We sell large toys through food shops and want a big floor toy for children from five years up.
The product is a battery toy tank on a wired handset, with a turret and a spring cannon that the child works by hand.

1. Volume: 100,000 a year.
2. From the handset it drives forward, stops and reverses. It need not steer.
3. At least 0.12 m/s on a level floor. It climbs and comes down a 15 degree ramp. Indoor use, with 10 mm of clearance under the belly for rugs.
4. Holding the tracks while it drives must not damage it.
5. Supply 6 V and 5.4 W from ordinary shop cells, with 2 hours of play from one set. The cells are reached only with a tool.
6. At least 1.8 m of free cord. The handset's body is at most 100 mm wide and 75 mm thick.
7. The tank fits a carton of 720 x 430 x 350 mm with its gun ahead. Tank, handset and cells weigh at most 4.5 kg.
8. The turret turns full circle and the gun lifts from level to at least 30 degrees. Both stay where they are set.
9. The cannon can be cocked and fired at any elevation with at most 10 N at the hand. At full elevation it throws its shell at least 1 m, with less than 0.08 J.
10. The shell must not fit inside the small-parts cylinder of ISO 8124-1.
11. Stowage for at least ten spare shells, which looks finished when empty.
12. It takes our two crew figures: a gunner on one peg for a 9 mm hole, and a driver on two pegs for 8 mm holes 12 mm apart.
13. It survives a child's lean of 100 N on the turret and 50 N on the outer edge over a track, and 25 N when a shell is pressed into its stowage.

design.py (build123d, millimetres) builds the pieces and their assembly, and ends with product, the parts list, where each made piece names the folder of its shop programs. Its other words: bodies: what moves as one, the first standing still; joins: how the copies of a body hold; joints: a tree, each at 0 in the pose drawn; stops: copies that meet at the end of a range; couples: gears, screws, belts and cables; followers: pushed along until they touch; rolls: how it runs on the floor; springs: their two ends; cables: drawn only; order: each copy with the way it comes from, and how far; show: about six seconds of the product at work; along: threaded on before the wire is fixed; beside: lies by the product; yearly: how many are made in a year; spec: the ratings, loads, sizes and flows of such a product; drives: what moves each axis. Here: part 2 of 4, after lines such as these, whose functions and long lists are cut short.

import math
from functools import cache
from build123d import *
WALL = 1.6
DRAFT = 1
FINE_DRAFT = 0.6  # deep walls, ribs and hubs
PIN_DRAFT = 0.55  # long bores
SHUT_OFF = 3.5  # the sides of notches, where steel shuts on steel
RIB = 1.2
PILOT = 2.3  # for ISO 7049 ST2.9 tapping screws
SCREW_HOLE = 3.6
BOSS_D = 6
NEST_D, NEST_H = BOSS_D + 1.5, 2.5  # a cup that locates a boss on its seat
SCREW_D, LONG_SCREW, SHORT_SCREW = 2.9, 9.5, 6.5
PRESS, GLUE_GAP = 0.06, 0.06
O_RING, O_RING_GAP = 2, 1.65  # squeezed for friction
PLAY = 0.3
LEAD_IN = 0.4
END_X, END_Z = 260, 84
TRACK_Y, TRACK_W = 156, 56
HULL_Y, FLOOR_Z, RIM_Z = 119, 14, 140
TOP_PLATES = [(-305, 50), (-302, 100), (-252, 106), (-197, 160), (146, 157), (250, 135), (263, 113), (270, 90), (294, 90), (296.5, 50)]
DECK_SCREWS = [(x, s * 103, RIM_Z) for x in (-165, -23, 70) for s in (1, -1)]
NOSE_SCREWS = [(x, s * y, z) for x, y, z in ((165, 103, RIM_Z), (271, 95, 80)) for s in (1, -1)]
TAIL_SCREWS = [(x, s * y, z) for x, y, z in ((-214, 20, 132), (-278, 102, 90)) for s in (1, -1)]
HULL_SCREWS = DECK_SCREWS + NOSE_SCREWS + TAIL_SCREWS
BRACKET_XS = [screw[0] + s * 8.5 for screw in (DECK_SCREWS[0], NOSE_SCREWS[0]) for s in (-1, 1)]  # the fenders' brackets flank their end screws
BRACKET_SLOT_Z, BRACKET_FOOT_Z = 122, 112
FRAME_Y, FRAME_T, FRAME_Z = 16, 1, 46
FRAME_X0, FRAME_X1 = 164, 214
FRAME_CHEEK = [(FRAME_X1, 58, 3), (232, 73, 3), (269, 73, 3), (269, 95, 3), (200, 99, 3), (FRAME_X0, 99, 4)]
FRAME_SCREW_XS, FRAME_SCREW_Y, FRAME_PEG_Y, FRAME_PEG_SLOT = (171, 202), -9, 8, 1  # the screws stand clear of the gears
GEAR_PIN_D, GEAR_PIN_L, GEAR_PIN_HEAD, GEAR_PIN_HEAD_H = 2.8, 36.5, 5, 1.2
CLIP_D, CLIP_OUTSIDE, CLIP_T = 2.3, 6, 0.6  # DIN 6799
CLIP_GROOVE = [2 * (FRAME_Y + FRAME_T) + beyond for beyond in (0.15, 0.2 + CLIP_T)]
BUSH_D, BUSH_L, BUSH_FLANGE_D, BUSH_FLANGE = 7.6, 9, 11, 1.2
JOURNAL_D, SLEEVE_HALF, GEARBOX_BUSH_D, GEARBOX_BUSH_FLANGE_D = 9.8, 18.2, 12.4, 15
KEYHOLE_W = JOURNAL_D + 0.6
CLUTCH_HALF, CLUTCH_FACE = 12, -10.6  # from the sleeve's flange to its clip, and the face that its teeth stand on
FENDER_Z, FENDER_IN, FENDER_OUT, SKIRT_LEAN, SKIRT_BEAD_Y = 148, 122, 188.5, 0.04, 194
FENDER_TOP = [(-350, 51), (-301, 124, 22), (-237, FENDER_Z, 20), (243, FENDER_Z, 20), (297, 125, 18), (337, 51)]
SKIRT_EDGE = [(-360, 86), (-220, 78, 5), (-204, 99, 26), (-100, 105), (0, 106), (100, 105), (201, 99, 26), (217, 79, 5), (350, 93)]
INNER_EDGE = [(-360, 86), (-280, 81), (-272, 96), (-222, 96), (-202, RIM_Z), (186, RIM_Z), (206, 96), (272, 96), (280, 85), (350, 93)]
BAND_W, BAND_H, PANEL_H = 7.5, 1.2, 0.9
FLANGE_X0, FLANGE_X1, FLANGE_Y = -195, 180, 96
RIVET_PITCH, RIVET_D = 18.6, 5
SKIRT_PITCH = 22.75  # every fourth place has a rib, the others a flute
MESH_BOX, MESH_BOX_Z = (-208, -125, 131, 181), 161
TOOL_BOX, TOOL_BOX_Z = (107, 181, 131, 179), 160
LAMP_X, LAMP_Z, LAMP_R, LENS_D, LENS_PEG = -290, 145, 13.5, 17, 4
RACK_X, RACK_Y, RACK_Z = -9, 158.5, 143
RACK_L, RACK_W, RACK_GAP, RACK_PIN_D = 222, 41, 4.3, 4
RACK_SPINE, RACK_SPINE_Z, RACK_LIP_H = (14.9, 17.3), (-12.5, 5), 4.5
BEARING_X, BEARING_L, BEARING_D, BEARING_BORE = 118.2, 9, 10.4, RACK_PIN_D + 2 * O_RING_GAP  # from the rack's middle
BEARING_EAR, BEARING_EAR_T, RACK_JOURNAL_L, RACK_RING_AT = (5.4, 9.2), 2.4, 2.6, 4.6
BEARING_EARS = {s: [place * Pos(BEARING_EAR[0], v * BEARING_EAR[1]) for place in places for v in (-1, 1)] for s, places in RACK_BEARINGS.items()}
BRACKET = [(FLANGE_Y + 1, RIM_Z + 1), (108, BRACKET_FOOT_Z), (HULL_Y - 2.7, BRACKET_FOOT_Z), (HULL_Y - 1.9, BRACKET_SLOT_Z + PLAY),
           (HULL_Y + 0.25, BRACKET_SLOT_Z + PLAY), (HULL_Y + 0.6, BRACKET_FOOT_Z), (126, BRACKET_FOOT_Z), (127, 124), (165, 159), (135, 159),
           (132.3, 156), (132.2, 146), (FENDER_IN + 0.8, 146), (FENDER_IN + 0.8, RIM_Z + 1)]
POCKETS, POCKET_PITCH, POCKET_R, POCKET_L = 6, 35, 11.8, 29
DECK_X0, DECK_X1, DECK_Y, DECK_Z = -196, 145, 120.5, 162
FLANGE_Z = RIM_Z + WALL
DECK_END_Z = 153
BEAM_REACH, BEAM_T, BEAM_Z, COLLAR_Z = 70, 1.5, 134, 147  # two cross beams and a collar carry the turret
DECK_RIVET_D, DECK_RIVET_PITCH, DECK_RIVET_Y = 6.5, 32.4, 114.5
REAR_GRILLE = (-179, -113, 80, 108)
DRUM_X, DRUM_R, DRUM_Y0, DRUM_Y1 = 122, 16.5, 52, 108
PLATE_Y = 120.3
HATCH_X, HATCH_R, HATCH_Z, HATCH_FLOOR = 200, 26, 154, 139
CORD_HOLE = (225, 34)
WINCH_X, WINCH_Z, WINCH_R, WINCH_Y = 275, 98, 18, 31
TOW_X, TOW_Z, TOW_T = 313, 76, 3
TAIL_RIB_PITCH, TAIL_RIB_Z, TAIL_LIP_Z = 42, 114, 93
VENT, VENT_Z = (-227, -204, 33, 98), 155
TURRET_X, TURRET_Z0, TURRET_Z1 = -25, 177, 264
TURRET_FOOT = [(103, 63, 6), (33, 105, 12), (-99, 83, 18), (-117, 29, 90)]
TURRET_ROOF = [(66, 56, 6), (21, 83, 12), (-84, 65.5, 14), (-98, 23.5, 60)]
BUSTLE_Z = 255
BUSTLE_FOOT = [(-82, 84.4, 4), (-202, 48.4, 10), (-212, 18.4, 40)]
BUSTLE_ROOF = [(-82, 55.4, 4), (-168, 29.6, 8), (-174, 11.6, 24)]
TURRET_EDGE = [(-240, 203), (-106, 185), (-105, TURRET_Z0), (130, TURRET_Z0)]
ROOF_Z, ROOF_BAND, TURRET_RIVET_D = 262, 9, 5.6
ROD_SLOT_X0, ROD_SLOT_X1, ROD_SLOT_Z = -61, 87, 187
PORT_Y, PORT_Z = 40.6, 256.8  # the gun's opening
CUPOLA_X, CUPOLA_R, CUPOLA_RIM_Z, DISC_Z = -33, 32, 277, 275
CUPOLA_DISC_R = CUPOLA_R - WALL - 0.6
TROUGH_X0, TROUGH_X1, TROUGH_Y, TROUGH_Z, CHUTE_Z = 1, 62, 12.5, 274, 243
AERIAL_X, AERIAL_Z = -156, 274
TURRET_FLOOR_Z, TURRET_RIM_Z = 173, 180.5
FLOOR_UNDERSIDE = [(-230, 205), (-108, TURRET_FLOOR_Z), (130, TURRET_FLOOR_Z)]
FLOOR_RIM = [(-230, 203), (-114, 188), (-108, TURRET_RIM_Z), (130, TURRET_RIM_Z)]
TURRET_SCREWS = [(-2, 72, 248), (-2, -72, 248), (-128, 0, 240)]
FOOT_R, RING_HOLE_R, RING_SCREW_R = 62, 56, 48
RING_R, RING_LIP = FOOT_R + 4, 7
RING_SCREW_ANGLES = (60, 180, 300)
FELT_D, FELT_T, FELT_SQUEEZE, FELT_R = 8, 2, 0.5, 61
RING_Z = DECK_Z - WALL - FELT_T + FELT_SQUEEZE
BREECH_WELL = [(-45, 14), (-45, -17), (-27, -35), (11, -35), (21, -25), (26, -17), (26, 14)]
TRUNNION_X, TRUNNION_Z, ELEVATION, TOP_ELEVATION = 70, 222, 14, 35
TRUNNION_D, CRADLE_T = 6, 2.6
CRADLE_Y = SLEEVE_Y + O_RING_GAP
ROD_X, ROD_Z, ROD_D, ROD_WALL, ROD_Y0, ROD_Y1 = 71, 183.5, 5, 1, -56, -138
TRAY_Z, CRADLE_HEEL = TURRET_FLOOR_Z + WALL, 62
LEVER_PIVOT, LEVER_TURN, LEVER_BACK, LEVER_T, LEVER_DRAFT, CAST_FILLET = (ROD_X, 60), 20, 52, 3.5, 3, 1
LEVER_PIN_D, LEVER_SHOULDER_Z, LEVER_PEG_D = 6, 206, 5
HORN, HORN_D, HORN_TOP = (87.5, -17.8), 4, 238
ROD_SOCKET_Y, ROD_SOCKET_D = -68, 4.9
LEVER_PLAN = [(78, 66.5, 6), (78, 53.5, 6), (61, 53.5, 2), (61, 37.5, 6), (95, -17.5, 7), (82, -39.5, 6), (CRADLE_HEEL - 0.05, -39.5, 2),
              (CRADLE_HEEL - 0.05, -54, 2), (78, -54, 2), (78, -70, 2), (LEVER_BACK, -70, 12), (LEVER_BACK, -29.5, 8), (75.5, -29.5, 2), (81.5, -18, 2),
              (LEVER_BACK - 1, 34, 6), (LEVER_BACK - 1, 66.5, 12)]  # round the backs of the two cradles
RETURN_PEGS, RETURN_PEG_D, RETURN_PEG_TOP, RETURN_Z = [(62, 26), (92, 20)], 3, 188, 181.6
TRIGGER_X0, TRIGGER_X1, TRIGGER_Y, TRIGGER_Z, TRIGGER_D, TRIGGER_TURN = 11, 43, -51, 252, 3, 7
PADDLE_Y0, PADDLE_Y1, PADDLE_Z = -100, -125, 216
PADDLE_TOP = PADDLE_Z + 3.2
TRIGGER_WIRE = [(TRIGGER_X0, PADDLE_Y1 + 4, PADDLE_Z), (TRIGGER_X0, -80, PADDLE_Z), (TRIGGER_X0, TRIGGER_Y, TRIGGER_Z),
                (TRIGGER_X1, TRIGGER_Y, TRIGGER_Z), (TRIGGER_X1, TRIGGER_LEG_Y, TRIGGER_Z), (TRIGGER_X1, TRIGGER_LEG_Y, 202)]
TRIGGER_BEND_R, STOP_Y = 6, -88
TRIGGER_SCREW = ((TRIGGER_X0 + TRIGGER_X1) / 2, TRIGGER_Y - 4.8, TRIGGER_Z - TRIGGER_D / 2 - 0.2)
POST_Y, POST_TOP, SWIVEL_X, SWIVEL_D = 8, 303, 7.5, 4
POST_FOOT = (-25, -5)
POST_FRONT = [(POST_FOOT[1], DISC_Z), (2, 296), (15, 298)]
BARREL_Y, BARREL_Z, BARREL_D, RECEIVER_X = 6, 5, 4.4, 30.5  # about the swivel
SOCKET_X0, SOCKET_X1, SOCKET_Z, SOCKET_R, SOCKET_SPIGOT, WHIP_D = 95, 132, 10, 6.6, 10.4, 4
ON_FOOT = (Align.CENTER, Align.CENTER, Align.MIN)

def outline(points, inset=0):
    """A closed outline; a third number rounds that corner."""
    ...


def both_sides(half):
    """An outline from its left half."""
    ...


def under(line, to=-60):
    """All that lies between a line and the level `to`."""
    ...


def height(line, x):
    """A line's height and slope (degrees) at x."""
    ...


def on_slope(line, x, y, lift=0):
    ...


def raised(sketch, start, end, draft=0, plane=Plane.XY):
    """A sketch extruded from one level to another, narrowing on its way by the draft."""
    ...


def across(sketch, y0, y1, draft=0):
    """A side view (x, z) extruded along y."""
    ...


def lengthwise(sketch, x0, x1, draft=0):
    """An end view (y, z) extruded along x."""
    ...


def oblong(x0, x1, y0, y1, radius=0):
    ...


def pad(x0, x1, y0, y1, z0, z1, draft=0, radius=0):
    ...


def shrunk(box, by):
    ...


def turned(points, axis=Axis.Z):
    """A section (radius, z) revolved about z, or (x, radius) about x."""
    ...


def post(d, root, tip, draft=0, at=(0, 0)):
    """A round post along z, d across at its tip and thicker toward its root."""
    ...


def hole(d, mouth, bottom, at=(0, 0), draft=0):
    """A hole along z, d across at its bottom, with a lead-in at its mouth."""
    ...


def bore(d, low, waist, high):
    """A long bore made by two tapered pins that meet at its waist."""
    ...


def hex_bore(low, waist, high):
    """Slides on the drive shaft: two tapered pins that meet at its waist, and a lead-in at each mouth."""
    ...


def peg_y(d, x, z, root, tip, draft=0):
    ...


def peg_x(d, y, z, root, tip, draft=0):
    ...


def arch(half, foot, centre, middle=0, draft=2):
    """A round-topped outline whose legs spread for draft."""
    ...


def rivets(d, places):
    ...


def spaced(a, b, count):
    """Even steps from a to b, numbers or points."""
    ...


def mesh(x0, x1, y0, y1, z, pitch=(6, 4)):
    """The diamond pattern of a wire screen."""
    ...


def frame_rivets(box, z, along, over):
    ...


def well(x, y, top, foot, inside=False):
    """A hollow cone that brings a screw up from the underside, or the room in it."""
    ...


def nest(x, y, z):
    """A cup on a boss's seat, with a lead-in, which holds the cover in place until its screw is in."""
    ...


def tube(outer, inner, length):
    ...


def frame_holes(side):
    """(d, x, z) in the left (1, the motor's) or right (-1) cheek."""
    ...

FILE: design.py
def make_gearbox_frame():
    """A channel that carries the motor and the gears' pins. The clutch enters its keyholes from the front, and two bushes lock it there"""
    outer = FRAME_Y + FRAME_T
    with BuildPart() as frame:
        add(lengthwise(outline([(-outer, FRAME_Z, 2 * FRAME_T), (outer, FRAME_Z, 2 * FRAME_T), (outer, 110), (FRAME_Y, 110),
                                (FRAME_Y, FRAME_Z + FRAME_T, FRAME_T),
                                (-FRAME_Y, FRAME_Z + FRAME_T, FRAME_T), (-FRAME_Y, 110), (-outer, 110)]), FRAME_X0, END_X + 20))
        add(across(outline([(FRAME_X0, FRAME_Z), (FRAME_X1, FRAME_Z), *FRAME_CHEEK]), -outer, outer), mode=Mode.INTERSECT)
        add([peg_y(d, x, z, 0, s * 20) for s in (1, -1) for d, x, z in frame_holes(s)], mode=Mode.SUBTRACT)
        add(pad(END_X, END_X + 20, -20, 20, END_Z - KEYHOLE_W / 2, END_Z + KEYHOLE_W / 2), mode=Mode.SUBTRACT)
        with BuildSketch(Plane.XY.offset(FRAME_Z)):  # for two screws and the hull's two pegs
            with Locations(*[(x, FRAME_SCREW_Y) for x in FRAME_SCREW_XS], (FRAME_SCREW_XS[1], FRAME_PEG_Y)):
                Circle(SCREW_HOLE / 2)
            with Locations((FRAME_SCREW_XS[0], FRAME_PEG_Y)):
                SlotCenterToCenter(FRAME_PEG_SLOT, SCREW_HOLE)
        extrude(amount=FRAME_T, mode=Mode.SUBTRACT)
    return frame.part


def make_gear_pin():
    """Ties the cheeks together: its head lies outside the right one and its clip outside the left."""
    r, (z0, z1) = GEAR_PIN_D / 2, CLIP_GROOVE
    with BuildPart() as pin:
        add(turned([(0, -GEAR_PIN_HEAD_H), (GEAR_PIN_HEAD / 2, -GEAR_PIN_HEAD_H, 0.4), (GEAR_PIN_HEAD / 2, 0), (r, 0), (r, z0), (CLIP_D / 2, z0),
                    (CLIP_D / 2, z1), (r, z1),
                    (r, GEAR_PIN_L - 0.3), (r - 0.3, GEAR_PIN_L), (0, GEAR_PIN_L)]))
    return pin.part


def flanged_bush(d, length, flange_d, bore_cut):
    tip = d / 2 - length * math.tan(math.radians(FINE_DRAFT))
    with BuildPart() as bush:
        add(turned([(0, -BUSH_FLANGE), (flange_d / 2, -BUSH_FLANGE), (flange_d / 2, 0), (d / 2, 0), (tip, length - LEAD_IN), (tip - LEAD_IN, length),
                    (0, length)]))
        add(bore_cut, mode=Mode.SUBTRACT)
    return bush.part


def make_shaft_bush():
    """Turns with the drive shaft, as its journal in the hull's side"""
    return flanged_bush(BUSH_D, BUSH_L, BUSH_FLANGE_D, hex_bore(-BUSH_FLANGE, BUSH_L / 2, BUSH_L))


def make_gearbox_bush():
    """Pushed into a cheek from outside, over the clutch sleeve's end"""
    length = FRAME_Y + FRAME_T - CLUTCH_HALF - PLAY
    return flanged_bush(GEARBOX_BUSH_D, length, GEARBOX_BUSH_FLANGE_D, post(JOURNAL_D + 0.35, -BUSH_FLANGE, length))


# ---------------------------------------------------------------- fenders, deck, nose and tail

def skirt_y(z):
    return FENDER_OUT + (FENDER_Z - z) * SKIRT_LEAN


def fender_section(inner, outer):
    """The fender between its inner wall and its skirt, each moved in by so much."""
    return lengthwise(outline([(FENDER_IN + inner + 0.3, 170), (skirt_y(170) - outer, 170), (skirt_y(40) - outer, 40),
                               (FENDER_IN + inner - 1.5, 40)]), -360, 360)


def fender_fittings(less):
    """Screen box, tool box and lamp housing, or with `less` the hollows under them."""
    foot = FENDER_Z - BAND_H - (1 + 2 * less)
    with BuildPart() as tool_box:
        add(pad(*shrunk(TOOL_BOX, less), foot, TOOL_BOX_Z - less, 2))
        fillet(tool_box.edges().filter_by(Axis.X).group_by(Axis.Z)[-1], 4 - less)
    with BuildPart() as lamp:
        add(lengthwise(arch(LAMP_R - less, 112, LAMP_Z, TRACK_Y), LAMP_X + less, -230))
        add(across(outline([(LAMP_X + less - 0.6 * bool(less), 112), (LAMP_X + less + 0.3 * bool(less), 162), (-249 - less, 162),
                            (-232 - 1.4 * less, 143), (-232 - 1.4 * less, 112)]), 130, 180), mode=Mode.INTERSECT)
    return [pad(*shrunk(MESH_BOX, less), foot, MESH_BOX_Z - 1.6 * less, 3), tool_box.part, lamp.part]


@cache
def fender_room():
    with BuildPart() as room:
        add(across(outline(FENDER_TOP, BAND_H + WALL), 100, 200))
        add(fender_section(WALL, WALL), mode=Mode.INTERSECT)
        add(fender_fittings(WALL))
        for x in spaced(-8 * SKIRT_PITCH, 8 * SKIRT_PITCH, 5):  # the ribs are hollow
            add(skirt_rib(x, WALL))
    return room.part


def skirt_rib(x, less):
    top, foot = FENDER_Z - 6 - 8 * less, height(SKIRT_EDGE, x)[0] + (1 if not less else -3)
    with BuildPart() as rib:
        for z, half, out in ((foot, 5.5, 3.2), (top, 3, 0.4)):
            with BuildSketch(Plane.XY.offset(z)):
                add(oblong(x - half + less, x + half - less, skirt_y(z) - 1 - 2 * less, skirt_y(z) + out - less))
        loft(ruled=True)
    return rib.part


def under_fender():
    """What lies below the lower edges of the skirt, the inner wall and its flange."""
    return [across(under(SKIRT_EDGE), TRACK_Y, 260), across(under(INNER_EDGE), 40, TRACK_Y)]


def rack_opening():
    """With a notch at each end for the rack's neck."""
    half, wide = RACK_L / 2 + RACK_GAP, RACK_W / 2 + 1.2
    return (pad(RACK_X - half, RACK_X + half, RACK_Y - wide, RACK_Y + wide, RACK_Z - 5, FENDER_Z + 1, FINE_DRAFT)
            + pad(RACK_X - BEARING_X - 1, RACK_X + BEARING_X + 1, RACK_Y - 4.4, RACK_Y + 4.4, RACK_Z - 5, FENDER_Z - BAND_H + 0.5, SHUT_OFF))


def fender_bracket(x):
    """A web from a box's roof to the flange, which drops into a notch of the hull and straddles its wall"""
    return lengthwise(outline(BRACKET), x - 2, x + 2) & pad(x - 1.1, x + 1.1, 80, 180, max(z for _, z in BRACKET), BRACKET_FOOT_Z, PIN_DRAFT)


def lamp_hole():
    return peg_x(LENS_PEG + 0.1, TRACK_Y, LAMP_Z + 1, LAMP_X - 1, LAMP_X + 3)


@cache
def make_left_fender():
    """Riveted track guard with its fluted skirt, screen box, tool box and lamp housing. Its underside is"""
    roof, middle = FENDER_Z - BAND_H, (FENDER_IN + FENDER_OUT) / 2
    with BuildPart() as skirt:  # the plate that stands proud of the skirt, with its flutes
        add(across(outline(FENDER_TOP, 5), middle, 200))
        add(fender_section(0, 0), mode=Mode.INTERSECT)
        with Locations(*[(k * SKIRT_PITCH, 0) for k in range(-9, 10) if k % 4]):
            add(across(outline([(-3, FENDER_Z), (3, FENDER_Z), (1.1, 123), (-1.1, 123)]), middle, 200), mode=Mode.SUBTRACT)
    with BuildPart() as bead:  # along the lower edge, wider between the arches
        add(across(under([(x, z + 2.4, *r) for x, z, *r in SKIRT_EDGE]), middle, 200))
        add(across(outline(FENDER_TOP), middle, 200), mode=Mode.INTERSECT)
        add(raised(outline([(-340, 170), (330, 170), (330, 192.5), (215, 193), (186, SKIRT_BEAD_Y), (-186, SKIRT_BEAD_Y), (-215, 193),
                            (-340, 192.5)]), 60, 120), mode=Mode.INTERSECT)
    with BuildPart() as fender:
        add(across(outline(FENDER_TOP), 100, 200))
        add(fender_section(0, PANEL_H), mode=Mode.INTERSECT)
        fillet([e for e in fender.faces().sort_by(Axis.Y)[-1].edges() if e.center().Z > 60], 1.6)
        with BuildSketch(Plane.XZ.offset(-FENDER_IN - BAND_W)):  # the top lies sunk between two riveted bands
            add(oblong(-360, 360, 70, 160))
            add(outline(FENDER_TOP, BAND_H), mode=Mode.SUBTRACT)
        extrude(amount=FENDER_IN + 2 * BAND_W + 0.4 - FENDER_OUT, mode=Mode.SUBTRACT)
        add([skirt.part, bead.part, *fender_fittings(0), *[skirt_rib(x, 0) for x in spaced(-8 * SKIRT_PITCH, 8 * SKIRT_PITCH, 5)]])
        add(pad(FLANGE_X0, FLANGE_X1, FLANGE_Y, FENDER_IN + 1, RIM_Z, FLANGE_Z))  # clamped between hull and deck
        straps = spaced(TOOL_BOX[0] + 4.5, TOOL_BOX[1] - 4.5, 3)
        for x in straps:
            add(lengthwise(outline([(TOOL_BOX[2] - 0.8, roof - 1), (TOOL_BOX[3] + 0.8, roof - 1), (TOOL_BOX[3] + 0.3, TOOL_BOX_Z + 0.8, 4.5),
                                    (TOOL_BOX[2] - 0.3, TOOL_BOX_Z + 0.8, 4.5)]), x - 3, x + 3))
        add(lengthwise(arch(7.5, roof - 1, FENDER_Z + 1, TRACK_Y), TOOL_BOX[1] - 1, 202))
        add(lengthwise(arch(7.5 - WALL, roof - 3, FENDER_Z + 1, TRACK_Y), TOOL_BOX[1] - 3, 202 - WALL), mode=Mode.SUBTRACT)
        add([fender_room(), *under_fender()], mode=Mode.SUBTRACT)
        ears, seat = [(ear.position.X, ear.position.Y) for ear in BEARING_EARS[1]], RACK_Z + BEARING_EAR_T / 2
        screwed = [(x, y) for x, y, z in HULL_SCREWS if y > 0 and z == RIM_Z]
        add([*[fender_bracket(x) for x in BRACKET_XS], *[nest(*at, FLANGE_Z) for at in screwed],
             *[post(BOSS_D, TOOL_BOX_Z - 1, seat, FINE_DRAFT, at) for at in ears]])  # for the rack's bearings
        add([rack_opening(), lamp_hole(), *[hole(PILOT, seat, TOOL_BOX_Z - 3, at) for at in ears],
             *[post(SCREW_HOLE + 0.6, RIM_Z, FLANGE_Z, at=at) for at in screwed]], mode=Mode.SUBTRACT)
        screen = shrunk(MESH_BOX, 6.5)
        add(pad(*screen, MESH_BOX_Z - 1, MESH_BOX_Z), mode=Mode.SUBTRACT)
        add([*mesh(*screen, MESH_BOX_Z - 1), *frame_rivets(shrunk(MESH_BOX, 3.6), MESH_BOX_Z, 6, 4),
             *rivets(2.4, [(x, y, TOOL_BOX_Z + 0.8) for x in straps for y in spaced(TOOL_BOX[2] + 6, TOOL_BOX[3] - 6, 4)]),
             *rivets(RIVET_D, [on_slope(FENDER_TOP, k * RIVET_PITCH, y, -0.15) for k in range(-15, 16) for y in (FENDER_IN + 3.6, FENDER_OUT - 4.9)]),
             *rivets(RIVET_D, [on_slope(FENDER_TOP, x, y, -BAND_H - 0.1) for x in (-226, 226, 266) for y in spaced(139, 171, 4)]),
             *rivets(4.2, [on_slope(SKIRT_EDGE, x, 191.4, 2.4) for k in range(-2, 2)
                           for x in spaced(4 * k * SKIRT_PITCH, 4 * (k + 1) * SKIRT_PITCH, 6)[1:-1]])])
    return fender.part


def make_right_fender():
    with BuildPart() as fender:
        add(make_left_fender())
        mirror(about=Plane.XZ, mode=Mode.REPLACE)
    return fender.part


def waisted(x0, x1, y0, y1, low, high):
    """A rib that is thickest at z = 0, where its mould parts."""
    return pad(x0, x1, y0, y1, 0, low, FINE_DRAFT) + pad(x0, x1, y0, y1, 0, high, FINE_DRAFT)


def pocket_xs():
    return [(k - (POCKETS - 1) / 2) * POCKET_PITCH for k in range(POCKETS)]


def drum_ends():
    """Between the drums' mouths and their bottoms."""
    end = POCKET_L / 2 + 1.5
    return lengthwise(outline([(-end - 0.5, 0), (end, 0), (end - 0.4, 16), (0.6 - end, 16)]), -RACK_L, RACK_L)


def rack_pockets():
    with BuildPart() as pocket:
        add(across(arch(POCKET_R, -3, 0), -RACK_W, POCKET_L / 2))
        add(lengthwise(outline([(-RACK_W, -3), (POCKET_L / 2, -3), (POCKET_L / 2 - 0.5, 16), (-RACK_W, 16)]), -20, 20), mode=Mode.INTERSECT)
    return [Pos(x, 0) * pocket.part for x in pocket_xs()]


def make_shell_rack():
    """Turns on its two journals: six pockets on one face, which read as six drums on the other. The shells stand on its spine."""
    xs, half, (low, high), journal = pocket_xs(), RACK_L / 2, RACK_SPINE_Z, BEARING_BORE / 2 - 0.1
    with BuildPart() as drum:
        add(across(arch(POCKET_R + 1.6, 0, 0), -RACK_W / 2, RACK_W / 2))
        add([across(arch(POCKET_R + 2.2, 0, 0), y - 1, y + 1) for y in (2 - POCKET_L / 2, POCKET_L / 2 - 2)])
        add(drum_ends(), mode=Mode.INTERSECT)
    with BuildPart() as end:  # a cheek, a cross-shaped neck, the journal, and a spigot for the O-ring
        shoulder, tip = BEARING_X + RACK_JOURNAL_L, BEARING_X + BEARING_L - WALL - 0.6
        add(lengthwise(outline([(-12, 0), (-3, -6.2), (RACK_SPINE[0] + 1, low + 0.5), (RACK_SPINE[0] + 1, high - 0.2), (-3, high - 0.2)]), half - 3, half)
            & waisted(half - 2, half - 0.2, -RACK_W, RACK_W, low, high))
        add(across(outline([(half - 1, -6), (half + 4, 0.3 - journal), (BEARING_X, 0.3 - journal), (BEARING_X, journal - 0.3), (half + 4, journal - 0.3),
                            (half - 1, high - 0.4)]), -2, 2) & waisted(half - 3, tip, -1.2, 1.2, low, high))
        add(pad(half - 1, BEARING_X, 0.2 - journal, journal - 0.2, -WALL / 2, WALL / 2))
        add(turned([(BEARING_X - LEAD_IN, 0), (BEARING_X - LEAD_IN, journal), (shoulder, journal), (shoulder, RACK_PIN_D / 2),
                    (tip - LEAD_IN, RACK_PIN_D / 2), (tip, RACK_PIN_D / 2 - LEAD_IN), (tip, 0)], Axis.X))
        mirror(about=Plane.YZ)
    with BuildPart() as rack:
        Box(RACK_L, RACK_W - 1, WALL)
        with Locations(*[(x, 0) for x in xs]):
            add(drum.part)
        add(rack_pockets(), mode=Mode.SUBTRACT)
        add([end.part, waisted(0.1 - half, half - 0.1, *RACK_SPINE, low, high),
             waisted(0.1 - half, half - 0.1, RACK_W / 2 - 1.5, RACK_W / 2, -RACK_LIP_H, RACK_LIP_H)])
        with Locations(*[(x, 0) for x in spaced(xs[0] - POCKET_PITCH / 2 + 0.5, xs[-1] + POCKET_PITCH / 2 - 0.5, POCKETS + 1)]):  # riveted frames between the pockets
            add(pad(-4.4, 4.4, -17.5, 16, 0, -2.2))
            add(pad(-1.8, 1.8, -14.5, 12, -1.2, -2.2), mode=Mode.SUBTRACT)
            add(rivets(1.6, [Pos(u, v, -2.2) * Rot(180, 0, 0) for u in (-3.1, 3.1) for v in spaced(-14.5, 12, 5)]))
    return rack.part


def bearing_bore():
    return Rot(0, 90, 0) * hole(BEARING_BORE, 0, BEARING_L - WALL)


def make_rack_bearing():
    """A cup for one of a rack's journals. Its bore squeezes the O-ring all round, whatever the rack's length"""
    x, y = BEARING_EAR
    with BuildPart() as bearing:
        add(peg_x(BEARING_D, 0, 0, 0, BEARING_L))
        with BuildSketch():
            with Locations((x, 0)):
                SlotCenterToCenter(2 * y, 2 * (BEARING_L - x), rotation=90)
        extrude(amount=BEARING_EAR_T / 2, both=True)
        add([bearing_bore(), *[post(SCREW_HOLE - 0.3, -BEARING_EAR_T, BEARING_EAR_T, at=(x, s * y)) for s in (1, -1)]], mode=Mode.SUBTRACT)
    return bearing.part


def make_lamp_lens():
    with BuildPart() as lens:
        with BuildSketch(Plane.XZ):
            with BuildLine():
                RadiusArc((0, 4), (LENS_D / 2, 2), 19)
                Polyline((LENS_D / 2, 2), (LENS_D / 2, 0), (LENS_PEG / 2, 0), (LENS_PEG / 2, LEAD_IN - 3), (LENS_PEG / 2 - LEAD_IN, -3), (0, -3),
                         (0, 4))
            make_face()
        revolve(axis=Axis.Z)
        add([post(1.6, -3, 2), turned([(LENS_PEG / 2 + 0.4, 0), (LENS_D / 2 - 1.5, 0), (LENS_D / 2 - 1.6, 0.9), (LENS_PEG / 2 + 0.5, 2)])],
            mode=Mode.SUBTRACT)
    return lens.part


def deck_drum(less, y0, y1):
    with BuildPart() as drum:
        add(across(arch(DRUM_R - less, DECK_Z - 3, DECK_Z, DRUM_X), y0, y1))
        add(lengthwise(outline([(y0, DECK_Z - 3), (y1, DECK_Z - 3), (y1 - 0.4, DECK_Z + 20), (y0 + 0.4, DECK_Z + 20)]), 100, 145),
            mode=Mode.INTERSECT)
    return drum.part


@cache
def deck_room():
    with BuildPart() as room:
        add(pad(*shrunk((DECK_X0, DECK_X1, -DECK_Y, DECK_Y), WALL), FLANGE_Z, DECK_Z - WALL, DRAFT, 1.2))
        add([deck_drum(WALL, DRUM_Y0 + WALL, DRUM_Y1 - WALL), deck_drum(WALL, WALL - DRUM_Y1, -DRUM_Y0 - WALL)])
    return room.part


def deck_end_gaps():
    """The deck's end walls stop short, just below the edges of the nose and tail plates."""
    half = DECK_Y - WALL - 2
    return lengthwise(outline([(-half, FLANGE_Z - 1), (half, FLANGE_Z - 1), (half - 0.5, DECK_END_Z), (0.5 - half, DECK_END_Z)]), -260, 210)


def deck_boss(x, y, z, top):
    """Takes a screw from the well below it"""
    return post(BOSS_D + 0.5, top, z + WALL * (z == RIM_Z), FINE_DRAFT, (x, y))


def deck_frame():
    """Two cross beams that land on the fenders' flanges, an eight-sided collar between them, and ribs from the bosses to the walls"""
    top, wall, foot = DECK_Z - 1, DECK_Y - 1, FLANGE_Z + NEST_H + 0.5
    half = [(wall, top), (wall, FLANGE_Z), (FLANGE_Y - 2, FLANGE_Z), (45, BEAM_Z)]
    belly = outline([*half, *[(-y, z) for y, z in reversed(half)]])
    with BuildPart() as frame:
        for x in (TURRET_X - BEAM_REACH, TURRET_X + BEAM_REACH):
            add(lengthwise(belly, x - 2, x + 2) & pad(x - BEAM_T / 2, x + BEAM_T / 2, -DECK_Y, DECK_Y, top, BEAM_Z, PIN_DRAFT))
        side = BEAM_REACH * math.tan(math.radians(22.5))
        add([Pos(TURRET_X, 0) * Rot(0, 0, angle) * pad(BEAM_REACH - RIB / 2, BEAM_REACH + RIB / 2, -side - 0.2, side + 0.2, top, COLLAR_Z, PIN_DRAFT)
             for angle in range(45, 360, 45) if angle != 180])
        for x, y, _ in DECK_SCREWS:
            inner = BEAM_REACH if abs(x - TURRET_X) < side else abs(y)
            add(pad(x - RIB / 2, x + RIB / 2, *sorted(math.copysign(v, y) for v in (inner, wall)), top, foot, PIN_DRAFT))
    return frame.part


def make_deck():
    """Carries the turret between grilles and two drums."""
    with BuildPart() as window:  # of the rear grille, with a screen on its floor
        add(pad(-4.5, 4.5, -2.6, 2.6, 0.4, 2))
        add(mesh(-4.5, 4.5, -2.6, 2.6, 0.4, (2.8, 2.3)), mode=Mode.SUBTRACT)
    with BuildPart() as trim:  # the left half's grilles, bands and clip
        add([pad(*REAR_GRILLE, DECK_Z - 1, DECK_Z + 0.8), *frame_rivets(shrunk(REAR_GRILLE, 1.6), DECK_Z + 0.8, 7, 3)])
        with Locations((-146, 94, DECK_Z)):
            with GridLocations(30, 12, 2, 2):
                add(pad(-13, 13, -4.8, 4.8, 0, 2))
                with GridLocations(12, 0, 2, 1):
                    add(window.part, mode=Mode.SUBTRACT)
        add(pad(36, 99, 60, 108, DECK_Z - 1, DECK_Z + 0.8, radius=6))
        with Locations((67.5, 84, DECK_Z)):
            with GridLocations(29, 10.5, 2, 4):
                add(pad(-12.5, 12.5, -4.2, 4.2, 0, 2.4))
                with GridLocations(11.6, 0, 2, 1):
                    add(pad(-4.6, 4.6, -2.4, 2.4, 0.2, 2.4), mode=Mode.SUBTRACT)
        add(deck_drum(0, DRUM_Y0, DRUM_Y1))
        add([deck_drum(-1, y - 3, y + 3) for y in (DRUM_Y0 + 7, DRUM_Y1 - 7)])
        add(lengthwise(outline([(111, DECK_Z - 1), (111, DECK_Z + 1), (DECK_Y + 0.6, DECK_Z + 1, 2), (DECK_Y + 1, FLANGE_Z), (DECK_Y - 1, FLANGE_Z),
                                (DECK_Y - 1, DECK_Z - 1)]), -10, 11))
        mirror(about=Plane.XZ)
    x0 = DECK_X0 + 11
    heads = [(x0 + k * DECK_RIVET_PITCH, s * DECK_RIVET_Y) for k in (0, 1, 2, 3, 4, 5, 7, 8, 9, 10) for s in (1, -1)]
    heads += [(x0, y) for y in spaced(-DECK_RIVET_Y, DECK_RIVET_Y, 8)[1:-1]] + [(x0 + 10 * DECK_RIVET_PITCH, y) for y in (-41, 0, 41)]
    with BuildPart() as deck:
        add(pad(DECK_X0, DECK_X1, -DECK_Y, DECK_Y, FLANGE_Z, DECK_Z, DRAFT, 3))
        fillet(deck.edges().group_by(Axis.Z)[-1], 1.6)
        add(trim.part)
        add([deck_room(), deck_end_gaps(), post(2 * RING_HOLE_R, DECK_Z, DECK_Z - WALL, at=(TURRET_X, 0))], mode=Mode.SUBTRACT)
        add(deck_frame())
        add([*[deck_boss(x, y, z, DECK_Z - 1) for x, y, z in DECK_SCREWS], *rivets(DECK_RIVET_D, [(x, y, DECK_Z) for x, y in heads])])
        add([hole(PILOT, FLANGE_Z, DECK_Z - 2, (x, y)) for x, y, z in DECK_SCREWS], mode=Mode.SUBTRACT)
    return deck.part


def glacis(x, y, lift=0):
    return on_slope(TOP_PLATES, x, y, lift)


def winch_room():
    half = WINCH_Y - WALL
    return across(arch(WINCH_R - WALL - 0.7, 86, WINCH_Z, WINCH_X), -half, half) & pad(250, 300, -half, half, 86, 120, DRAFT)


def hatch(r, floor):
    return post(2 * r, floor, HATCH_Z, DRAFT, (HATCH_X, 0))


@cache
def nose_room():
    with BuildPart() as room:
        add(across(outline(TOP_PLATES, WALL), -170, 170))
        add(winch_room())
        add(post(2 * HATCH_R - 0.6, 150, HATCH_FLOOR - WALL, DRAFT, (HATCH_X, 0)), mode=Mode.SUBTRACT)
    return room.part

def make_nose_plate():
    """Glacis with the driver's hatch, two screens, the winch and the tow pin. Its bosses are"""
    ledge, front = TOP_PLATES[-2][1], TOP_PLATES[-2][0]
    screen = (-38, 38, -31, 31)
    with BuildPart() as panel:
        add(pad(*screen, -1, 2.4, 16))
        add(pad(*shrunk(screen, 7), 1.2, 2.4), mode=Mode.SUBTRACT)
        add([*mesh(*shrunk(screen, 7), 1.2), *frame_rivets(shrunk(screen, 3.8), 2.4, 5, 5)])
    with BuildPart() as winch:  # with its turns of rope
        for k, y in enumerate(spaced(-WINCH_Y - 1, WINCH_Y + 1, 31)):
            with BuildSketch(Plane.XZ.offset(y)):
                add(arch(WINCH_R - 0.8 * (k % 2 == 0), 87, WINCH_Z, WINCH_X))
        loft(ruled=True)
    with BuildPart() as nose:
        add(across(outline(TOP_PLATES), -PLATE_Y, PLATE_Y))
        add(pad(DECK_X1 + 0.5, 330, -PLATE_Y, PLATE_Y, TOW_Z, 170), mode=Mode.INTERSECT)
        add(winch.part)
        for y, points in [(WINCH_Y + 1, [(260, 116), (280, 118), (front, 102)]), (68, [(262, 113), (front - 6, ledge)]),
                          (100, [(262, 113), (front - 6, ledge)])]:  # cheeks and gussets
            for s in (1, -1):
                web = outline([(266, ledge - 1), *points, (points[-1][0] + 0.2, ledge - 1)])
                add(across(web, s * y - 1.6, s * y + 1.6)
                    & lengthwise(outline([(s * y - 1.5, ledge - 1), (s * y + 1.5, ledge - 1), (s * y + 1.1, 120), (s * y - 1.1, 120)]), 250, 300))
        add(hatch(HATCH_R, 138))
        add(glacis(HATCH_X, 0) * post(2 * HATCH_R + 17, -1, 0.8, 14))
        add(glacis(246, 0) * pad(-3.5, 3.5, -PLATE_Y, PLATE_Y, -1, 0.8))
        add(nose_room(), mode=Mode.SUBTRACT)
        add(post(2 * (HATCH_R - WALL) - 0.4, HATCH_Z, HATCH_FLOOR, DRAFT, (HATCH_X, 0)), mode=Mode.SUBTRACT)
        add(raised(outline(both_sides([(front - 1, 15), (TOW_X + 2, 13), (TOW_X + 11, 5)])), TOW_Z, TOW_Z + TOW_T))
        add(across(outline([(front - 2.1, TOW_Z), (front, TOW_Z), (front - 0.5, ledge - 1), (front - 2.6, ledge - 1)]), -22, 22))  # backs the tow tongue
        add(post(4, TOW_Z + 1, TOW_Z + 20, DRAFT, (TOW_X, 0)))
        for x, y, z in NOSE_SCREWS:
            top = height(TOP_PLATES, x + 3.5)[0] - 0.3
            add(deck_boss(x, y, z, top))
            add(hole(PILOT, z + WALL * (z == RIM_Z), top - 0.8, (x, y)), mode=Mode.SUBTRACT)
        add(nose_holes(), mode=Mode.SUBTRACT)
        add([glacis(196, s * 84) * panel.part
             for s in (1, -1)]
            + rivets(4, [glacis(246, y, 0.8) for y in spaced(-110, 110, 12)]
                     + [glacis(HATCH_X, 0, 0.8) * p for p in PolarLocations(HATCH_R + 4.8, 12, start_angle=15).local_locations]
                   + [(283, s * y, ledge) for y in (50, 84, 111) for s in (1, -1)]))
    return nose.part


def nose_holes():
    """For the driver figure's two pegs, the hatch lid's hinge and the cord."""
    return [post(8, 130, HATCH_FLOOR + 1, at=(HATCH_X + u, 0)) for u in (-2, 10)] + [post(2.6, 145, 160, at=(162, y))
                                                                                     for y in (-13, 13)] + [post(4.4, 132, 146, at=CORD_HOLE)]


def tail_fittings(less):
    """Vent boxes and wedges, or with `less` the hollows under them."""
    x0, x1, y0, y1 = VENT
    return [pad(*shrunk((x0 - 1, x1 + 6, *sorted((s * (y0 - 1), s * (y1 + 1)))), less), 125, VENT_Z - less, 1.5) for s in (1, -1)] + [
        pad(*shrunk((-286, -226, s * 62.5 - 7.5, s * 62.5 + 7.5), less), 98, 124 - less, 2) for s in (1, -1)]


@cache
def tail_room():
    with BuildPart() as room:
        add(across(outline(TOP_PLATES, WALL), -170, 170))
        add(tail_fittings(WALL))
    return room.part


def vent_slots():
    return [pad(-219.5, -214.5, s * 65 - 19, s * 65 + 19, VENT_Z - WALL, VENT_Z + 1) for s in (1, -1)]


def make_tail_plate():
    """Ribbed engine cover with two vents. Its bosses are"""
    rear = TOP_PLATES[1][0]
    with BuildPart() as tail:
        add(across(outline(TOP_PLATES), -PLATE_Y, PLATE_Y))
        add(tail_fittings(0))
        add([pad(*shrunk((*VENT[:2], *sorted(s * y for y in VENT[2:])), -5), 120, 165) & Pos(0, 0, 1.1) * across(outline(TOP_PLATES), -PLATE_Y, PLATE_Y)
             for s in (1, -1)])  # the vents' flanges
        rib = outline([(rear - 2, TAIL_LIP_Z), (rear - 1.5, TAIL_RIB_Z), (-247, TAIL_RIB_Z), (-228, 134), (-226, 130), (-240, TAIL_LIP_Z)])
        for y in spaced(-2 * TAIL_RIB_PITCH, 2 * TAIL_RIB_PITCH, 5):
            add(across(rib, y - 3, y + 3)
                & lengthwise(outline([(y - 2.2, TAIL_LIP_Z), (y + 2.2, TAIL_LIP_Z), (y + 1.6, 140), (y - 1.6, 140)]), -310, -220))
        add(on_slope(TOP_PLATES, rear + 4, 0) * pad(-3.5, 3.5, -PLATE_Y, PLATE_Y, -1, 0.8))
        add(pad(-310, DECK_X0 - 1.2, -PLATE_Y, PLATE_Y, TAIL_LIP_Z, 170), mode=Mode.INTERSECT)
        add([tail_room(), *vent_slots()], mode=Mode.SUBTRACT)
        add([raised(outline(both_sides([(-280, 3), (-240, 1)])), 123.2, 125).moved(Pos(0, s * 62.5)) for s in (1, -1)], mode=Mode.SUBTRACT)
        for x, y, z in TAIL_SCREWS:
            add(deck_boss(x, y, z, 155) & across(outline(TOP_PLATES, 0.5), -PLATE_Y, PLATE_Y))
            add(hole(PILOT, z, z + 9, (x, y)), mode=Mode.SUBTRACT)
        add(rivets(2.6, [(x, s * 62.5 + v, 124) for x in spaced(-282, -241, 5) for v in (-4.7, 4.7)
                         for s in (1, -1)] + [(-207, s * y, VENT_Z) for y in (36, 41, 90, 95) for s in (1, -1)])
            + rivets(4, [on_slope(TOP_PLATES, rear + 4, s * y, 0.8) for y in (12, 30, 53, 73, 100, 113) for s in (1, -1)]))
    return tail.part


# ---------------------------------------------------------------- turret, in the tank's frame

def turret_level(foot, roof, top, z):
    """The half outline of the turret or its bustle at height z."""
    f = (z - TURRET_Z0) / (top - TURRET_Z0)
    return [tuple(u + f * (v - u) for u, v in zip(a, b)) for a, b in zip(foot, roof)]


@cache
def turret_body(less, bustle=False):
    foot, roof, top = (BUSTLE_FOOT, BUSTLE_ROOF, BUSTLE_Z) if bustle else (TURRET_FOOT, TURRET_ROOF, TURRET_Z1)
    with BuildPart() as body:
        for z in (TURRET_Z0, top if less <= 0 else top - (TURRET_Z1 - ROOF_Z) - min(less, WALL)):
            with BuildSketch(Plane.XY.offset(z)):
                add(outline(both_sides(turret_level(foot, roof, top, z)), less))
        loft(ruled=True)
    return body.part


def turret_room():
    return [turret_body(WALL + 0.15), turret_body(WALL + 0.15, True)]


def turret_notches():
    """Below the shell's lower edge, the cocking rod's slot and the gun's opening."""
    return [across(under(TURRET_EDGE, 120), -160, 160),
            across(outline([(ROD_SLOT_X0 - 1, 170), (ROD_SLOT_X1 + 1, 170), (ROD_SLOT_X1, ROD_SLOT_Z), (ROD_SLOT_X0, ROD_SLOT_Z)]), -160, -66),
            lengthwise(outline([(-PORT_Y - 4.8, 170), (PORT_Y + 4.8, 170), (PORT_Y, PORT_Z), (-PORT_Y, PORT_Z)]), 64, 160)]


def trigger_slot():
    return across(oblong(TRIGGER_X0 - 4, TRIGGER_X0 + 4, 201, PADDLE_Z + TRIGGER_D / 2, 2), -160, -84)


def trough():
    return pad(TROUGH_X0, TROUGH_X1, -TROUGH_Y, TROUGH_Y, TROUGH_Z + 1, CHUTE_Z, 3)


def armour_plates():
    """Two layers of plates on the sides, the cheeks and the bustle."""
    sides = [[(-80, TURRET_Z0), (22, TURRET_Z0), (-28, 257)], [(-71, TURRET_Z0), (13, TURRET_Z0), (-28, 243)]]
    cheeks = [([(27, 76), (44, 103), (99, 70), (57, 60)], 254), ([(46, 84), (54, 97), (95, 74), (73, 67)], 204)]
    rears = [[(-186, TURRET_Z0), (-90, TURRET_Z0), (-90, 242), (-159, 240)], [(-167, TURRET_Z0), (-90, TURRET_Z0), (-90, 211), (-153, 219)]]
    plates = []
    for proud, side, (cheek, top), rear in zip((0.8, 1.5), sides, cheeks, rears):
        with BuildPart() as layer:
            add([across(outline(side), -120, 120), *[raised(outline([(x, s * y) for x, y in cheek]), TURRET_Z0, top) for s in (1, -1)]])
            add(turret_body(-proud), mode=Mode.INTERSECT)
        with BuildPart() as rear_layer:
            add(across(outline(rear), -120, 120))
            add(turret_body(-proud, True), mode=Mode.INTERSECT)
        plates += [layer.part, rear_layer.part]
    return plates


def make_turret_shell():
    """Turret and bustle with their plates, the cupola's ring, the loading trough and the aerial's socket."""
    ceiling, step, masses, heads = ROOF_Z - WALL, TURRET_Z1 - ROOF_Z, [], []
    for bustle, roof, top, count in ((False, TURRET_ROOF, TURRET_Z1, 22), (True, BUSTLE_ROOF, BUSTLE_Z, 16)):
        with BuildPart() as mass:
            add(turret_body(0, bustle))
            fillet(mass.edges().group_by(Axis.Z)[-1], 2.8)
            add(raised(outline(both_sides([p[:2] for p in roof]), ROOF_BAND), top - step, top), mode=Mode.SUBTRACT)
        masses.append(mass.part)
        band = outline(both_sides(roof), 5.4).wire()
        start = band.param_at_point(band.closest_points((-300, 0, 0))[0])
        spots = [band.position_at((start + (k + 0.5) / count) % 1) for k in range(count)]
        heads += [(p.X, p.Y, top) for p in spots if (p.X < -98 if bustle else p.X < 0 or abs(p.Y) > TROUGH_Y + 5)]
    heads += [(p.position.X + CUPOLA_X, p.position.Y, ROOF_Z + 0.7)
              for p in PolarLocations(CUPOLA_R + 5, 11, start_angle=45, angular_range=270, endpoint=True).local_locations]
    with BuildPart() as inner:
        add([post(BOSS_D + 0.5, ceiling + 1 if x > -100 else BUSTLE_Z - step - 1, z, FINE_DRAFT, (x, y)) for x, y, z in TURRET_SCREWS])
        add(pad(TROUGH_X0 + 4, 46, -TROUGH_Y - 1, TROUGH_Y + 1, ceiling + 1, CHUTE_Z, 3))  # two walls lead a shell down to the breech
        add((post(LEVER_PIN_D + 3.2, ceiling, LEVER_SHOULDER_Z + PLAY, FINE_DRAFT, LEVER_PIVOT) & turret_body(WALL - 0.3))
            - hole(LEVER_PIN_D - 0.7, LEVER_SHOULDER_Z + PLAY, ceiling, LEVER_PIVOT, PIN_DRAFT))  # the cocking lever's upper bearing
        add(post(BOSS_D, ceiling + 1, TRIGGER_SCREW[2], FINE_DRAFT, TRIGGER_SCREW[:2]))
        add([pad(x - 1, x + 1, TRIGGER_Y - 4, TRIGGER_Y + 4, ceiling + 1, TRIGGER_Z - 3, FINE_DRAFT)
             for x in (TRIGGER_X0 + TRIGGER_BEND_R + 1.2, TRIGGER_X1 - TRIGGER_BEND_R - 1.2)])
        add(lengthwise(arch(TRIGGER_D / 2 + 0.1, 240, TRIGGER_Z, TRIGGER_Y), TRIGGER_X0, TRIGGER_X1), mode=Mode.SUBTRACT)
        add([pad(x - 0.7, x + 0.7, y - 4, y + 4, ceiling + 1, TRIGGER_Z - low, FINE_DRAFT)
             for x, y, low in ((TRIGGER_X0 - 2.4, TRIGGER_Y - 5, 8), (TRIGGER_X1 + 2.4, TRIGGER_Y + 8, 2))])  # end stops
        for s in (1, -1):  # these keep the trunnions down in their cradles
            add(pad(TRUNNION_X - 8, TRUNNION_X + 4, *sorted((s * (CRADLE_Y + 0.2), s * (CRADLE_Y + CRADLE_T))), ceiling + 1,
                    TRUNNION_Z + TRUNNION_D / 2 + PLAY, FINE_DRAFT) & turret_body(0.5))
    with BuildPart() as shell:
        add([*masses, *armour_plates()])
        add([post(2 * CUPOLA_R + 20, ROOF_Z - 1, ROOF_Z + 0.7, at=(CUPOLA_X, 0)), post(2 * CUPOLA_R, ROOF_Z - 1, CUPOLA_RIM_Z, DRAFT, (CUPOLA_X, 0)),
             pad(CUPOLA_X + 20, TROUGH_X1 + 3, -TROUGH_Y - 2.2, TROUGH_Y + 2.2, ROOF_Z - 1, TROUGH_Z, DRAFT),
             turned([(0, BUSTLE_Z - step - 1),
                     *[(6.6 - k * 0.45 - dip, BUSTLE_Z - step + 3.5 * k + rise) for k in range(6) for dip, rise in ((0, 0), (0.15, 3.2))],
                     (4, AERIAL_Z), (0, AERIAL_Z)]).moved(Pos(AERIAL_X, 0))])
        add([*turret_room(), *turret_notches(), trigger_slot(), post(2 * (CUPOLA_R - WALL) - 0.3, CUPOLA_RIM_Z, ROOF_Z, DRAFT, (CUPOLA_X, 0)),
             *aerial_bore()], mode=Mode.SUBTRACT)
        add([inner.part, post(BOSS_D, ROOF_Z - 1, DISC_Z, FINE_DRAFT, (CUPOLA_X, 0))])
        add([trough(), *[hole(PILOT, z, z + 11, (x, y)) for x, y, z in TURRET_SCREWS],
             hole(PILOT, TRIGGER_SCREW[2], TRIGGER_SCREW[2] + LONG_SCREW, TRIGGER_SCREW[:2]), hole(PILOT, DISC_Z, ROOF_Z, (CUPOLA_X, 0)),
             pad(14, 17, -20, 20, TROUGH_Z - 2.5, TROUGH_Z + 1),
             across(outline([(TROUGH_X1 - 3, TROUGH_Z + 1), (TROUGH_X1 + 5, TROUGH_Z - 6), (TROUGH_X1 + 5, TROUGH_Z + 1)]), -20, 20)],
            mode=Mode.SUBTRACT)
        add(rivets(TURRET_RIVET_D, heads))
    return shell.part


def aerial_bore():
    """The socket for a whip aerial, and the hollow below it."""
    return [post(WHIP_D, AERIAL_Z + 1, AERIAL_Z - 11, at=(AERIAL_X, 0)), post(6, BUSTLE_Z - 6, AERIAL_Z - 12.5, 5, (AERIAL_X, 0))]


def floor_plan(less):
    return [raised(outline(both_sides(turret_level(foot, roof, top, z)), WALL + 0.5 + less), z, 165, DRAFT)
            for foot, roof, top, z in ((TURRET_FOOT, TURRET_ROOF, TURRET_Z1, TURRET_RIM_Z), (BUSTLE_FOOT, BUSTLE_ROOF, BUSTLE_Z, 200))]


@cache
def floor_room():
    with BuildPart() as room:
        add(floor_plan(1.6))
        add(across(under([(x, z + WALL) for x, z in FLOOR_UNDERSIDE], 150), -120, 120), mode=Mode.SUBTRACT)
    return room.part


def ring_screws():
    return [(TURRET_X + RING_SCREW_R * math.cos(math.radians(a)), RING_SCREW_R * math.sin(math.radians(a))) for a in RING_SCREW_ANGLES]


def make_turret_floor():
    """A tray on a round foot."""
    turn, swing, (well_x, well_y, _) = math.radians(TRIGGER_TURN), math.radians(LEVER_TURN), TURRET_SCREWS[1]
    rod_stop = ROD_X - (LEVER_PIVOT[1] - STOP_Y + 1.1) * math.tan(swing) - ROD_D / 2 / math.cos(swing)
    stop_z = TRIGGER_Z + (STOP_Y - 0.7 - TRIGGER_Y) * math.tan(turn) - (TRIGGER_Z - PADDLE_Z + TRIGGER_D / 2) / math.cos(turn)
    with BuildPart() as stop:  # close to the wall, so that a hard push bends neither the trigger nor the cocking lever
        add(pad(TRIGGER_X0 - 5, rod_stop + 0.08, STOP_Y - 1.1, STOP_Y + 1.1, TRAY_Z - 1, stop_z, FINE_DRAFT))
        add(raised(outline([(well_x - 0.9, well_y - 0.5), (TRIGGER_X0 - 4.6, STOP_Y), (TRIGGER_X0 - 2.6, STOP_Y + 0.5),
                            (well_x + 0.9, well_y + 0.5)]), TRAY_Z - 1, stop_z - 1, FINE_DRAFT))
    with BuildPart() as cradle:  # the cocking lever rests against the right one's heel
        add(across(outline([(CRADLE_HEEL, TRAY_Z - 1), (TRUNNION_X + 12, TRAY_Z - 1), (TRUNNION_X + 7, TRUNNION_Z + 2),
                            (TRUNNION_X - 7, TRUNNION_Z + 2)]), 30, 60))
        add(pad(50, 90, CRADLE_Y - 0.4, CRADLE_Y + CRADLE_T + 0.4, TRAY_Z - 1, TRUNNION_Z + 2, 0.52), mode=Mode.INTERSECT)
        add(lengthwise(outline([(CRADLE_Y + 1, TRAY_Z - 1), (52, TRAY_Z - 1), (CRADLE_Y + 1, TRUNNION_Z - 4)]), 60, 80)
            & pad(TRUNNION_X - 1, TRUNNION_X + 1, 30, 60, TRAY_Z - 1, TRUNNION_Z, FINE_DRAFT))
        add(pad(TRUNNION_X + 8, 97.5, CRADLE_Y + 0.5, CRADLE_Y + 2.1, TRAY_Z - 1, TURRET_RIM_Z - 0.5, FINE_DRAFT))
        add(Pos(TRUNNION_X, 0, TRUNNION_Z) * Rot(180, 0, 0) * across(arch(TRUNNION_D / 2 + 0.1, -5, 0), -60, -30), mode=Mode.SUBTRACT)
        mirror(about=Plane.XZ)
    with BuildPart() as floor:
        add(floor_plan(0))
        add(across(outline([*FLOOR_UNDERSIDE[::-1][:2], (-203, height(FLOOR_UNDERSIDE, -203)[0]), (-203, height(FLOOR_RIM, -203)[0]),
                            *FLOOR_RIM[1:]]), -120, 120), mode=Mode.INTERSECT)
        add(floor_room(), mode=Mode.SUBTRACT)
        rings = [turned([(FOOT_R - 1.6, TRAY_Z), (FOOT_R + 0.2, TRAY_Z), (FOOT_R, DECK_Z), (FOOT_R - 1.4, DECK_Z)]),  # the foot stands on the deck
                 turned([(RING_HOLE_R - 1.9, TRAY_Z), (RING_HOLE_R - 0.1, TRAY_Z), (RING_HOLE_R - PLAY, RING_Z + 0.5),
                         (RING_HOLE_R - 1.7, RING_Z + 0.5)])]  # the spigot turns in it
        add([cradle.part, stop.part, *[Pos(TURRET_X, 0) * ring for ring in rings],
             *[post(BOSS_D + 0.5, TRAY_Z, RING_Z, FINE_DRAFT, at) for at in ring_screws()],
             *[well(*screw, height(FLOOR_UNDERSIDE, screw[0] - 7)[0] + 0.1 - 2.2 * (screw[0] < -100)) for screw in TURRET_SCREWS],
             post(LEVER_PEG_D - 0.6, TRAY_Z - 1, TRAY_Z + 6, LEVER_DRAFT, LEVER_PIVOT), post(RETURN_PEG_D, TRAY_Z - 1, RETURN_PEG_TOP, 2, RETURN_PEGS[1])])
        add([raised(outline(BREECH_WELL), 170, 178), *[well(*screw, 165, inside=True) for screw in TURRET_SCREWS],
             *[post(SCREW_HOLE, z - 3, z, at=(x, y)) for x, y, z in TURRET_SCREWS],
             *[hole(PILOT, RING_Z, TURRET_FLOOR_Z, at) for at in ring_screws()]], mode=Mode.SUBTRACT)
    return floor.part


def make_turret_ring():
    """Holds the turret from below the deck"""
    inner, outer = RING_SCREW_R - 5, RING_R
    with BuildPart() as ring:
        add(turned([(inner, 0), (outer, 0), (outer - 0.1, -RING_LIP), (outer - 1.4, -RING_LIP), (outer - 1.5, -WALL), (inner + 1.5, -WALL),
                    (inner + 1.4, -RING_LIP), (inner + 0.1, -RING_LIP)]))
        with PolarLocations(RING_SCREW_R, len(RING_SCREW_ANGLES), start_angle=RING_SCREW_ANGLES[0]):
            Hole(SCREW_HOLE / 2)
    return ring.part


def make_felt_pad():
    """Drags on the deck's underside, so that the turret stays as set"""
    with BuildPart() as felt:
        Cylinder(FELT_D / 2, FELT_T, align=ON_FOOT)
    return felt.part


def make_cocking_lever(drilled=True):
    """Swings between a peg on the floor and a socket in the turret's shell, and a spring brings it home. Its horn stands beside the trunnions,
    so that it pushes the striker's bar back at any elevation."""
    top, half = TRAY_Z + LEVER_T, ROD_SOCKET_D / 2 + 2
    middle = (ROD_SOCKET_Y + ROD_Y0) / 2
    with BuildPart() as lever:
        add(raised(outline(LEVER_PLAN), TRAY_Z, top, LEVER_DRAFT))
        add([post(LEVER_PIN_D + 2, top, LEVER_SHOULDER_Z, 1, LEVER_PIVOT), post(HORN_D, top, HORN_TOP, 1, HORN),
             post(RETURN_PEG_D, top, RETURN_PEG_TOP, 2, RETURN_PEGS[0]),
             across(arch(half, top, ROD_Z, ROD_X), ROD_SOCKET_Y, ROD_Y0)
             & pad(ROD_X - 9, ROD_X + 9, ROD_SOCKET_Y, ROD_Y0, top, ROD_Z + half + 1, 2)])
        fillet([e for wire in lever.faces().filter_by(Plane.XY).filter_by_position(Axis.Z, top - 0.1, top + 0.1)[0].inner_wires() for e in wire.edges()],
               CAST_FILLET)
        add(Pos(*LEVER_PIVOT) * turned([(0, LEVER_SHOULDER_Z), (LEVER_PIN_D / 2, LEVER_SHOULDER_Z), (LEVER_PIN_D / 2 - 0.2, LEVER_SHOULDER_Z + 6),
                                        (LEVER_PIN_D / 2 - 1.4, LEVER_SHOULDER_Z + 9), (0, LEVER_SHOULDER_Z + 9)]))
        add([Pos(*LEVER_PIVOT) * turned([(0, TRAY_Z), (LEVER_PEG_D / 2 + 0.15, TRAY_Z), (LEVER_PEG_D / 2 - 0.8, TRAY_Z + 18, 0.9), (0, TRAY_Z + 18)]),
             Pos(ROD_X, middle) * turned([(0, TRAY_Z), (3.2, TRAY_Z), (2.8, ROD_Z - half - 0.2, 1), (0, ROD_Z - half - 0.2)])], mode=Mode.SUBTRACT)
        if drilled:
            add(peg_y(ROD_SOCKET_D, ROD_X, ROD_Z, ROD_SOCKET_Y, ROD_Y0), mode=Mode.SUBTRACT)
    return lever.part


def make_cocking_rod():
    """Knurled where it enters the lever."""
    with BuildPart() as rod:
        add(tube(ROD_D, ROD_D - 2 * ROD_WALL, ROD_Y0 - ROD_Y1))
        chamfer([e for e in rod.edges().filter_by(GeomType.CIRCLE) if e.radius > ROD_D / 2 - 0.1], LEAD_IN)
    return rod.part


def round_wire(points, d, radius):
    with BuildPart() as wire:
        with BuildLine() as path:
            FilletPolyline(*points, radius=radius)
        with BuildSketch(Plane(points[0], z_dir=Vector(points[1]) - Vector(points[0]))):
            Circle(d / 2)
        sweep(path=path.line)
    return wire.part


def make_trigger_wire():
    """A crank: pressing the paddle swings its hanging leg against the sear's tail. Inside"""
    return round_wire(TRIGGER_WIRE, TRIGGER_D, TRIGGER_BEND_R)


def paddle_socket():
    return Pos(TRIGGER_X0, 0, PADDLE_Z) * Rot(-90, 0, 0) * hole(TRIGGER_D + GLUE_GAP, PADDLE_Y0, TRIGGER_WIRE[0][1])


def make_trigger_paddle():
    x, top = TRIGGER_X0, PADDLE_TOP
    with BuildPart() as paddle:
        add(raised(outline([(x - 11.5, PADDLE_Y0), (x + 11.5, PADDLE_Y0), (x + 9, PADDLE_Y1, 3), (x - 9, PADDLE_Y1, 3)]), top - WALL, top))
        add([pad(x + u - 0.7, x + u + 0.7, PADDLE_Y1 + 2, PADDLE_Y0 - 2, top, top + 0.7) for u in spaced(-7, 7, 5)])
        add(Pos(x, 0, PADDLE_Z) * Rot(180, 0, 0) * across(arch(3, -2, 0), -PADDLE_Y0, -PADDLE_Y1 - 2))
        add(paddle_socket(), mode=Mode.SUBTRACT)
    return paddle.part


def make_cupola():
    """About its own axis, z = 0 on the roof. Its hub stands on an O-ring for friction."""
    r, top, bore_r = CUPOLA_DISC_R, DISC_Z - ROOF_Z, BOSS_D / 2 + 0.2
    x0, x1 = (x - CUPOLA_X for x in POST_FOOT)
    with BuildPart() as disc:
        add(turned([(bore_r, top), (r - 0.2, top), (r, PLAY), (r - 1.4, PLAY), (r - 1.7, top - WALL), (bore_r + 1.8, top - WALL),
                    (bore_r + 1.65, O_RING_GAP), (bore_r + 0.15, O_RING_GAP)]))
        with PolarLocations(0, 4, start_angle=45):
            add(pad(bore_r + 1, r - 1, -0.5, 0.5, top - 1, top - 8, FINE_DRAFT))
        add(post(9, top - WALL, top, at=(-14, 0)), mode=Mode.SUBTRACT)  # for the gunner's peg
        add(pad(x0 + 2.6, x1 - 3, 1.7 - POST_Y, POST_Y - 1.7, top, top + 1.5))  # locates the post
    return disc.part


def post_room():
    half = POST_Y - 1.6
    return across(outline([(POST_FOOT[0] + WALL, DISC_Z), (-18.5, 290), (-9.4, POST_TOP - WALL), (13.5, POST_TOP - WALL), (14, DISC_Z)]), -10,
                  10) & pad(-40, 30, -half, half, DISC_Z, POST_TOP, DRAFT)


def make_gun_post():
    with BuildPart() as arm:
        add(across(outline([(POST_FOOT[0], DISC_Z), (-20, 291), (-10, POST_TOP), (14.8, POST_TOP), *POST_FRONT[::-1]]), -10, 10))
        add(pad(-40, 30, -POST_Y, POST_Y, DISC_Z, POST_TOP, DRAFT), mode=Mode.INTERSECT)
        add(post_room(), mode=Mode.SUBTRACT)
        add(post(8.4, POST_TOP - 1, POST_TOP - 13, DRAFT, (SWIVEL_X, 0)))
        with Locations((SWIVEL_X, 0)):
            add(bore(SWIVEL_D + 0.15, POST_TOP - 13, POST_TOP - WALL, POST_TOP), mode=Mode.SUBTRACT)
    return arm.part


def barrel_notches():
    return [lengthwise(arch(BARREL_D / 2 + 0.05, -1, BARREL_Z, s * BARREL_Y, SHUT_OFF), RECEIVER_X - 4, RECEIVER_X + 30) for s in (1, -1)]
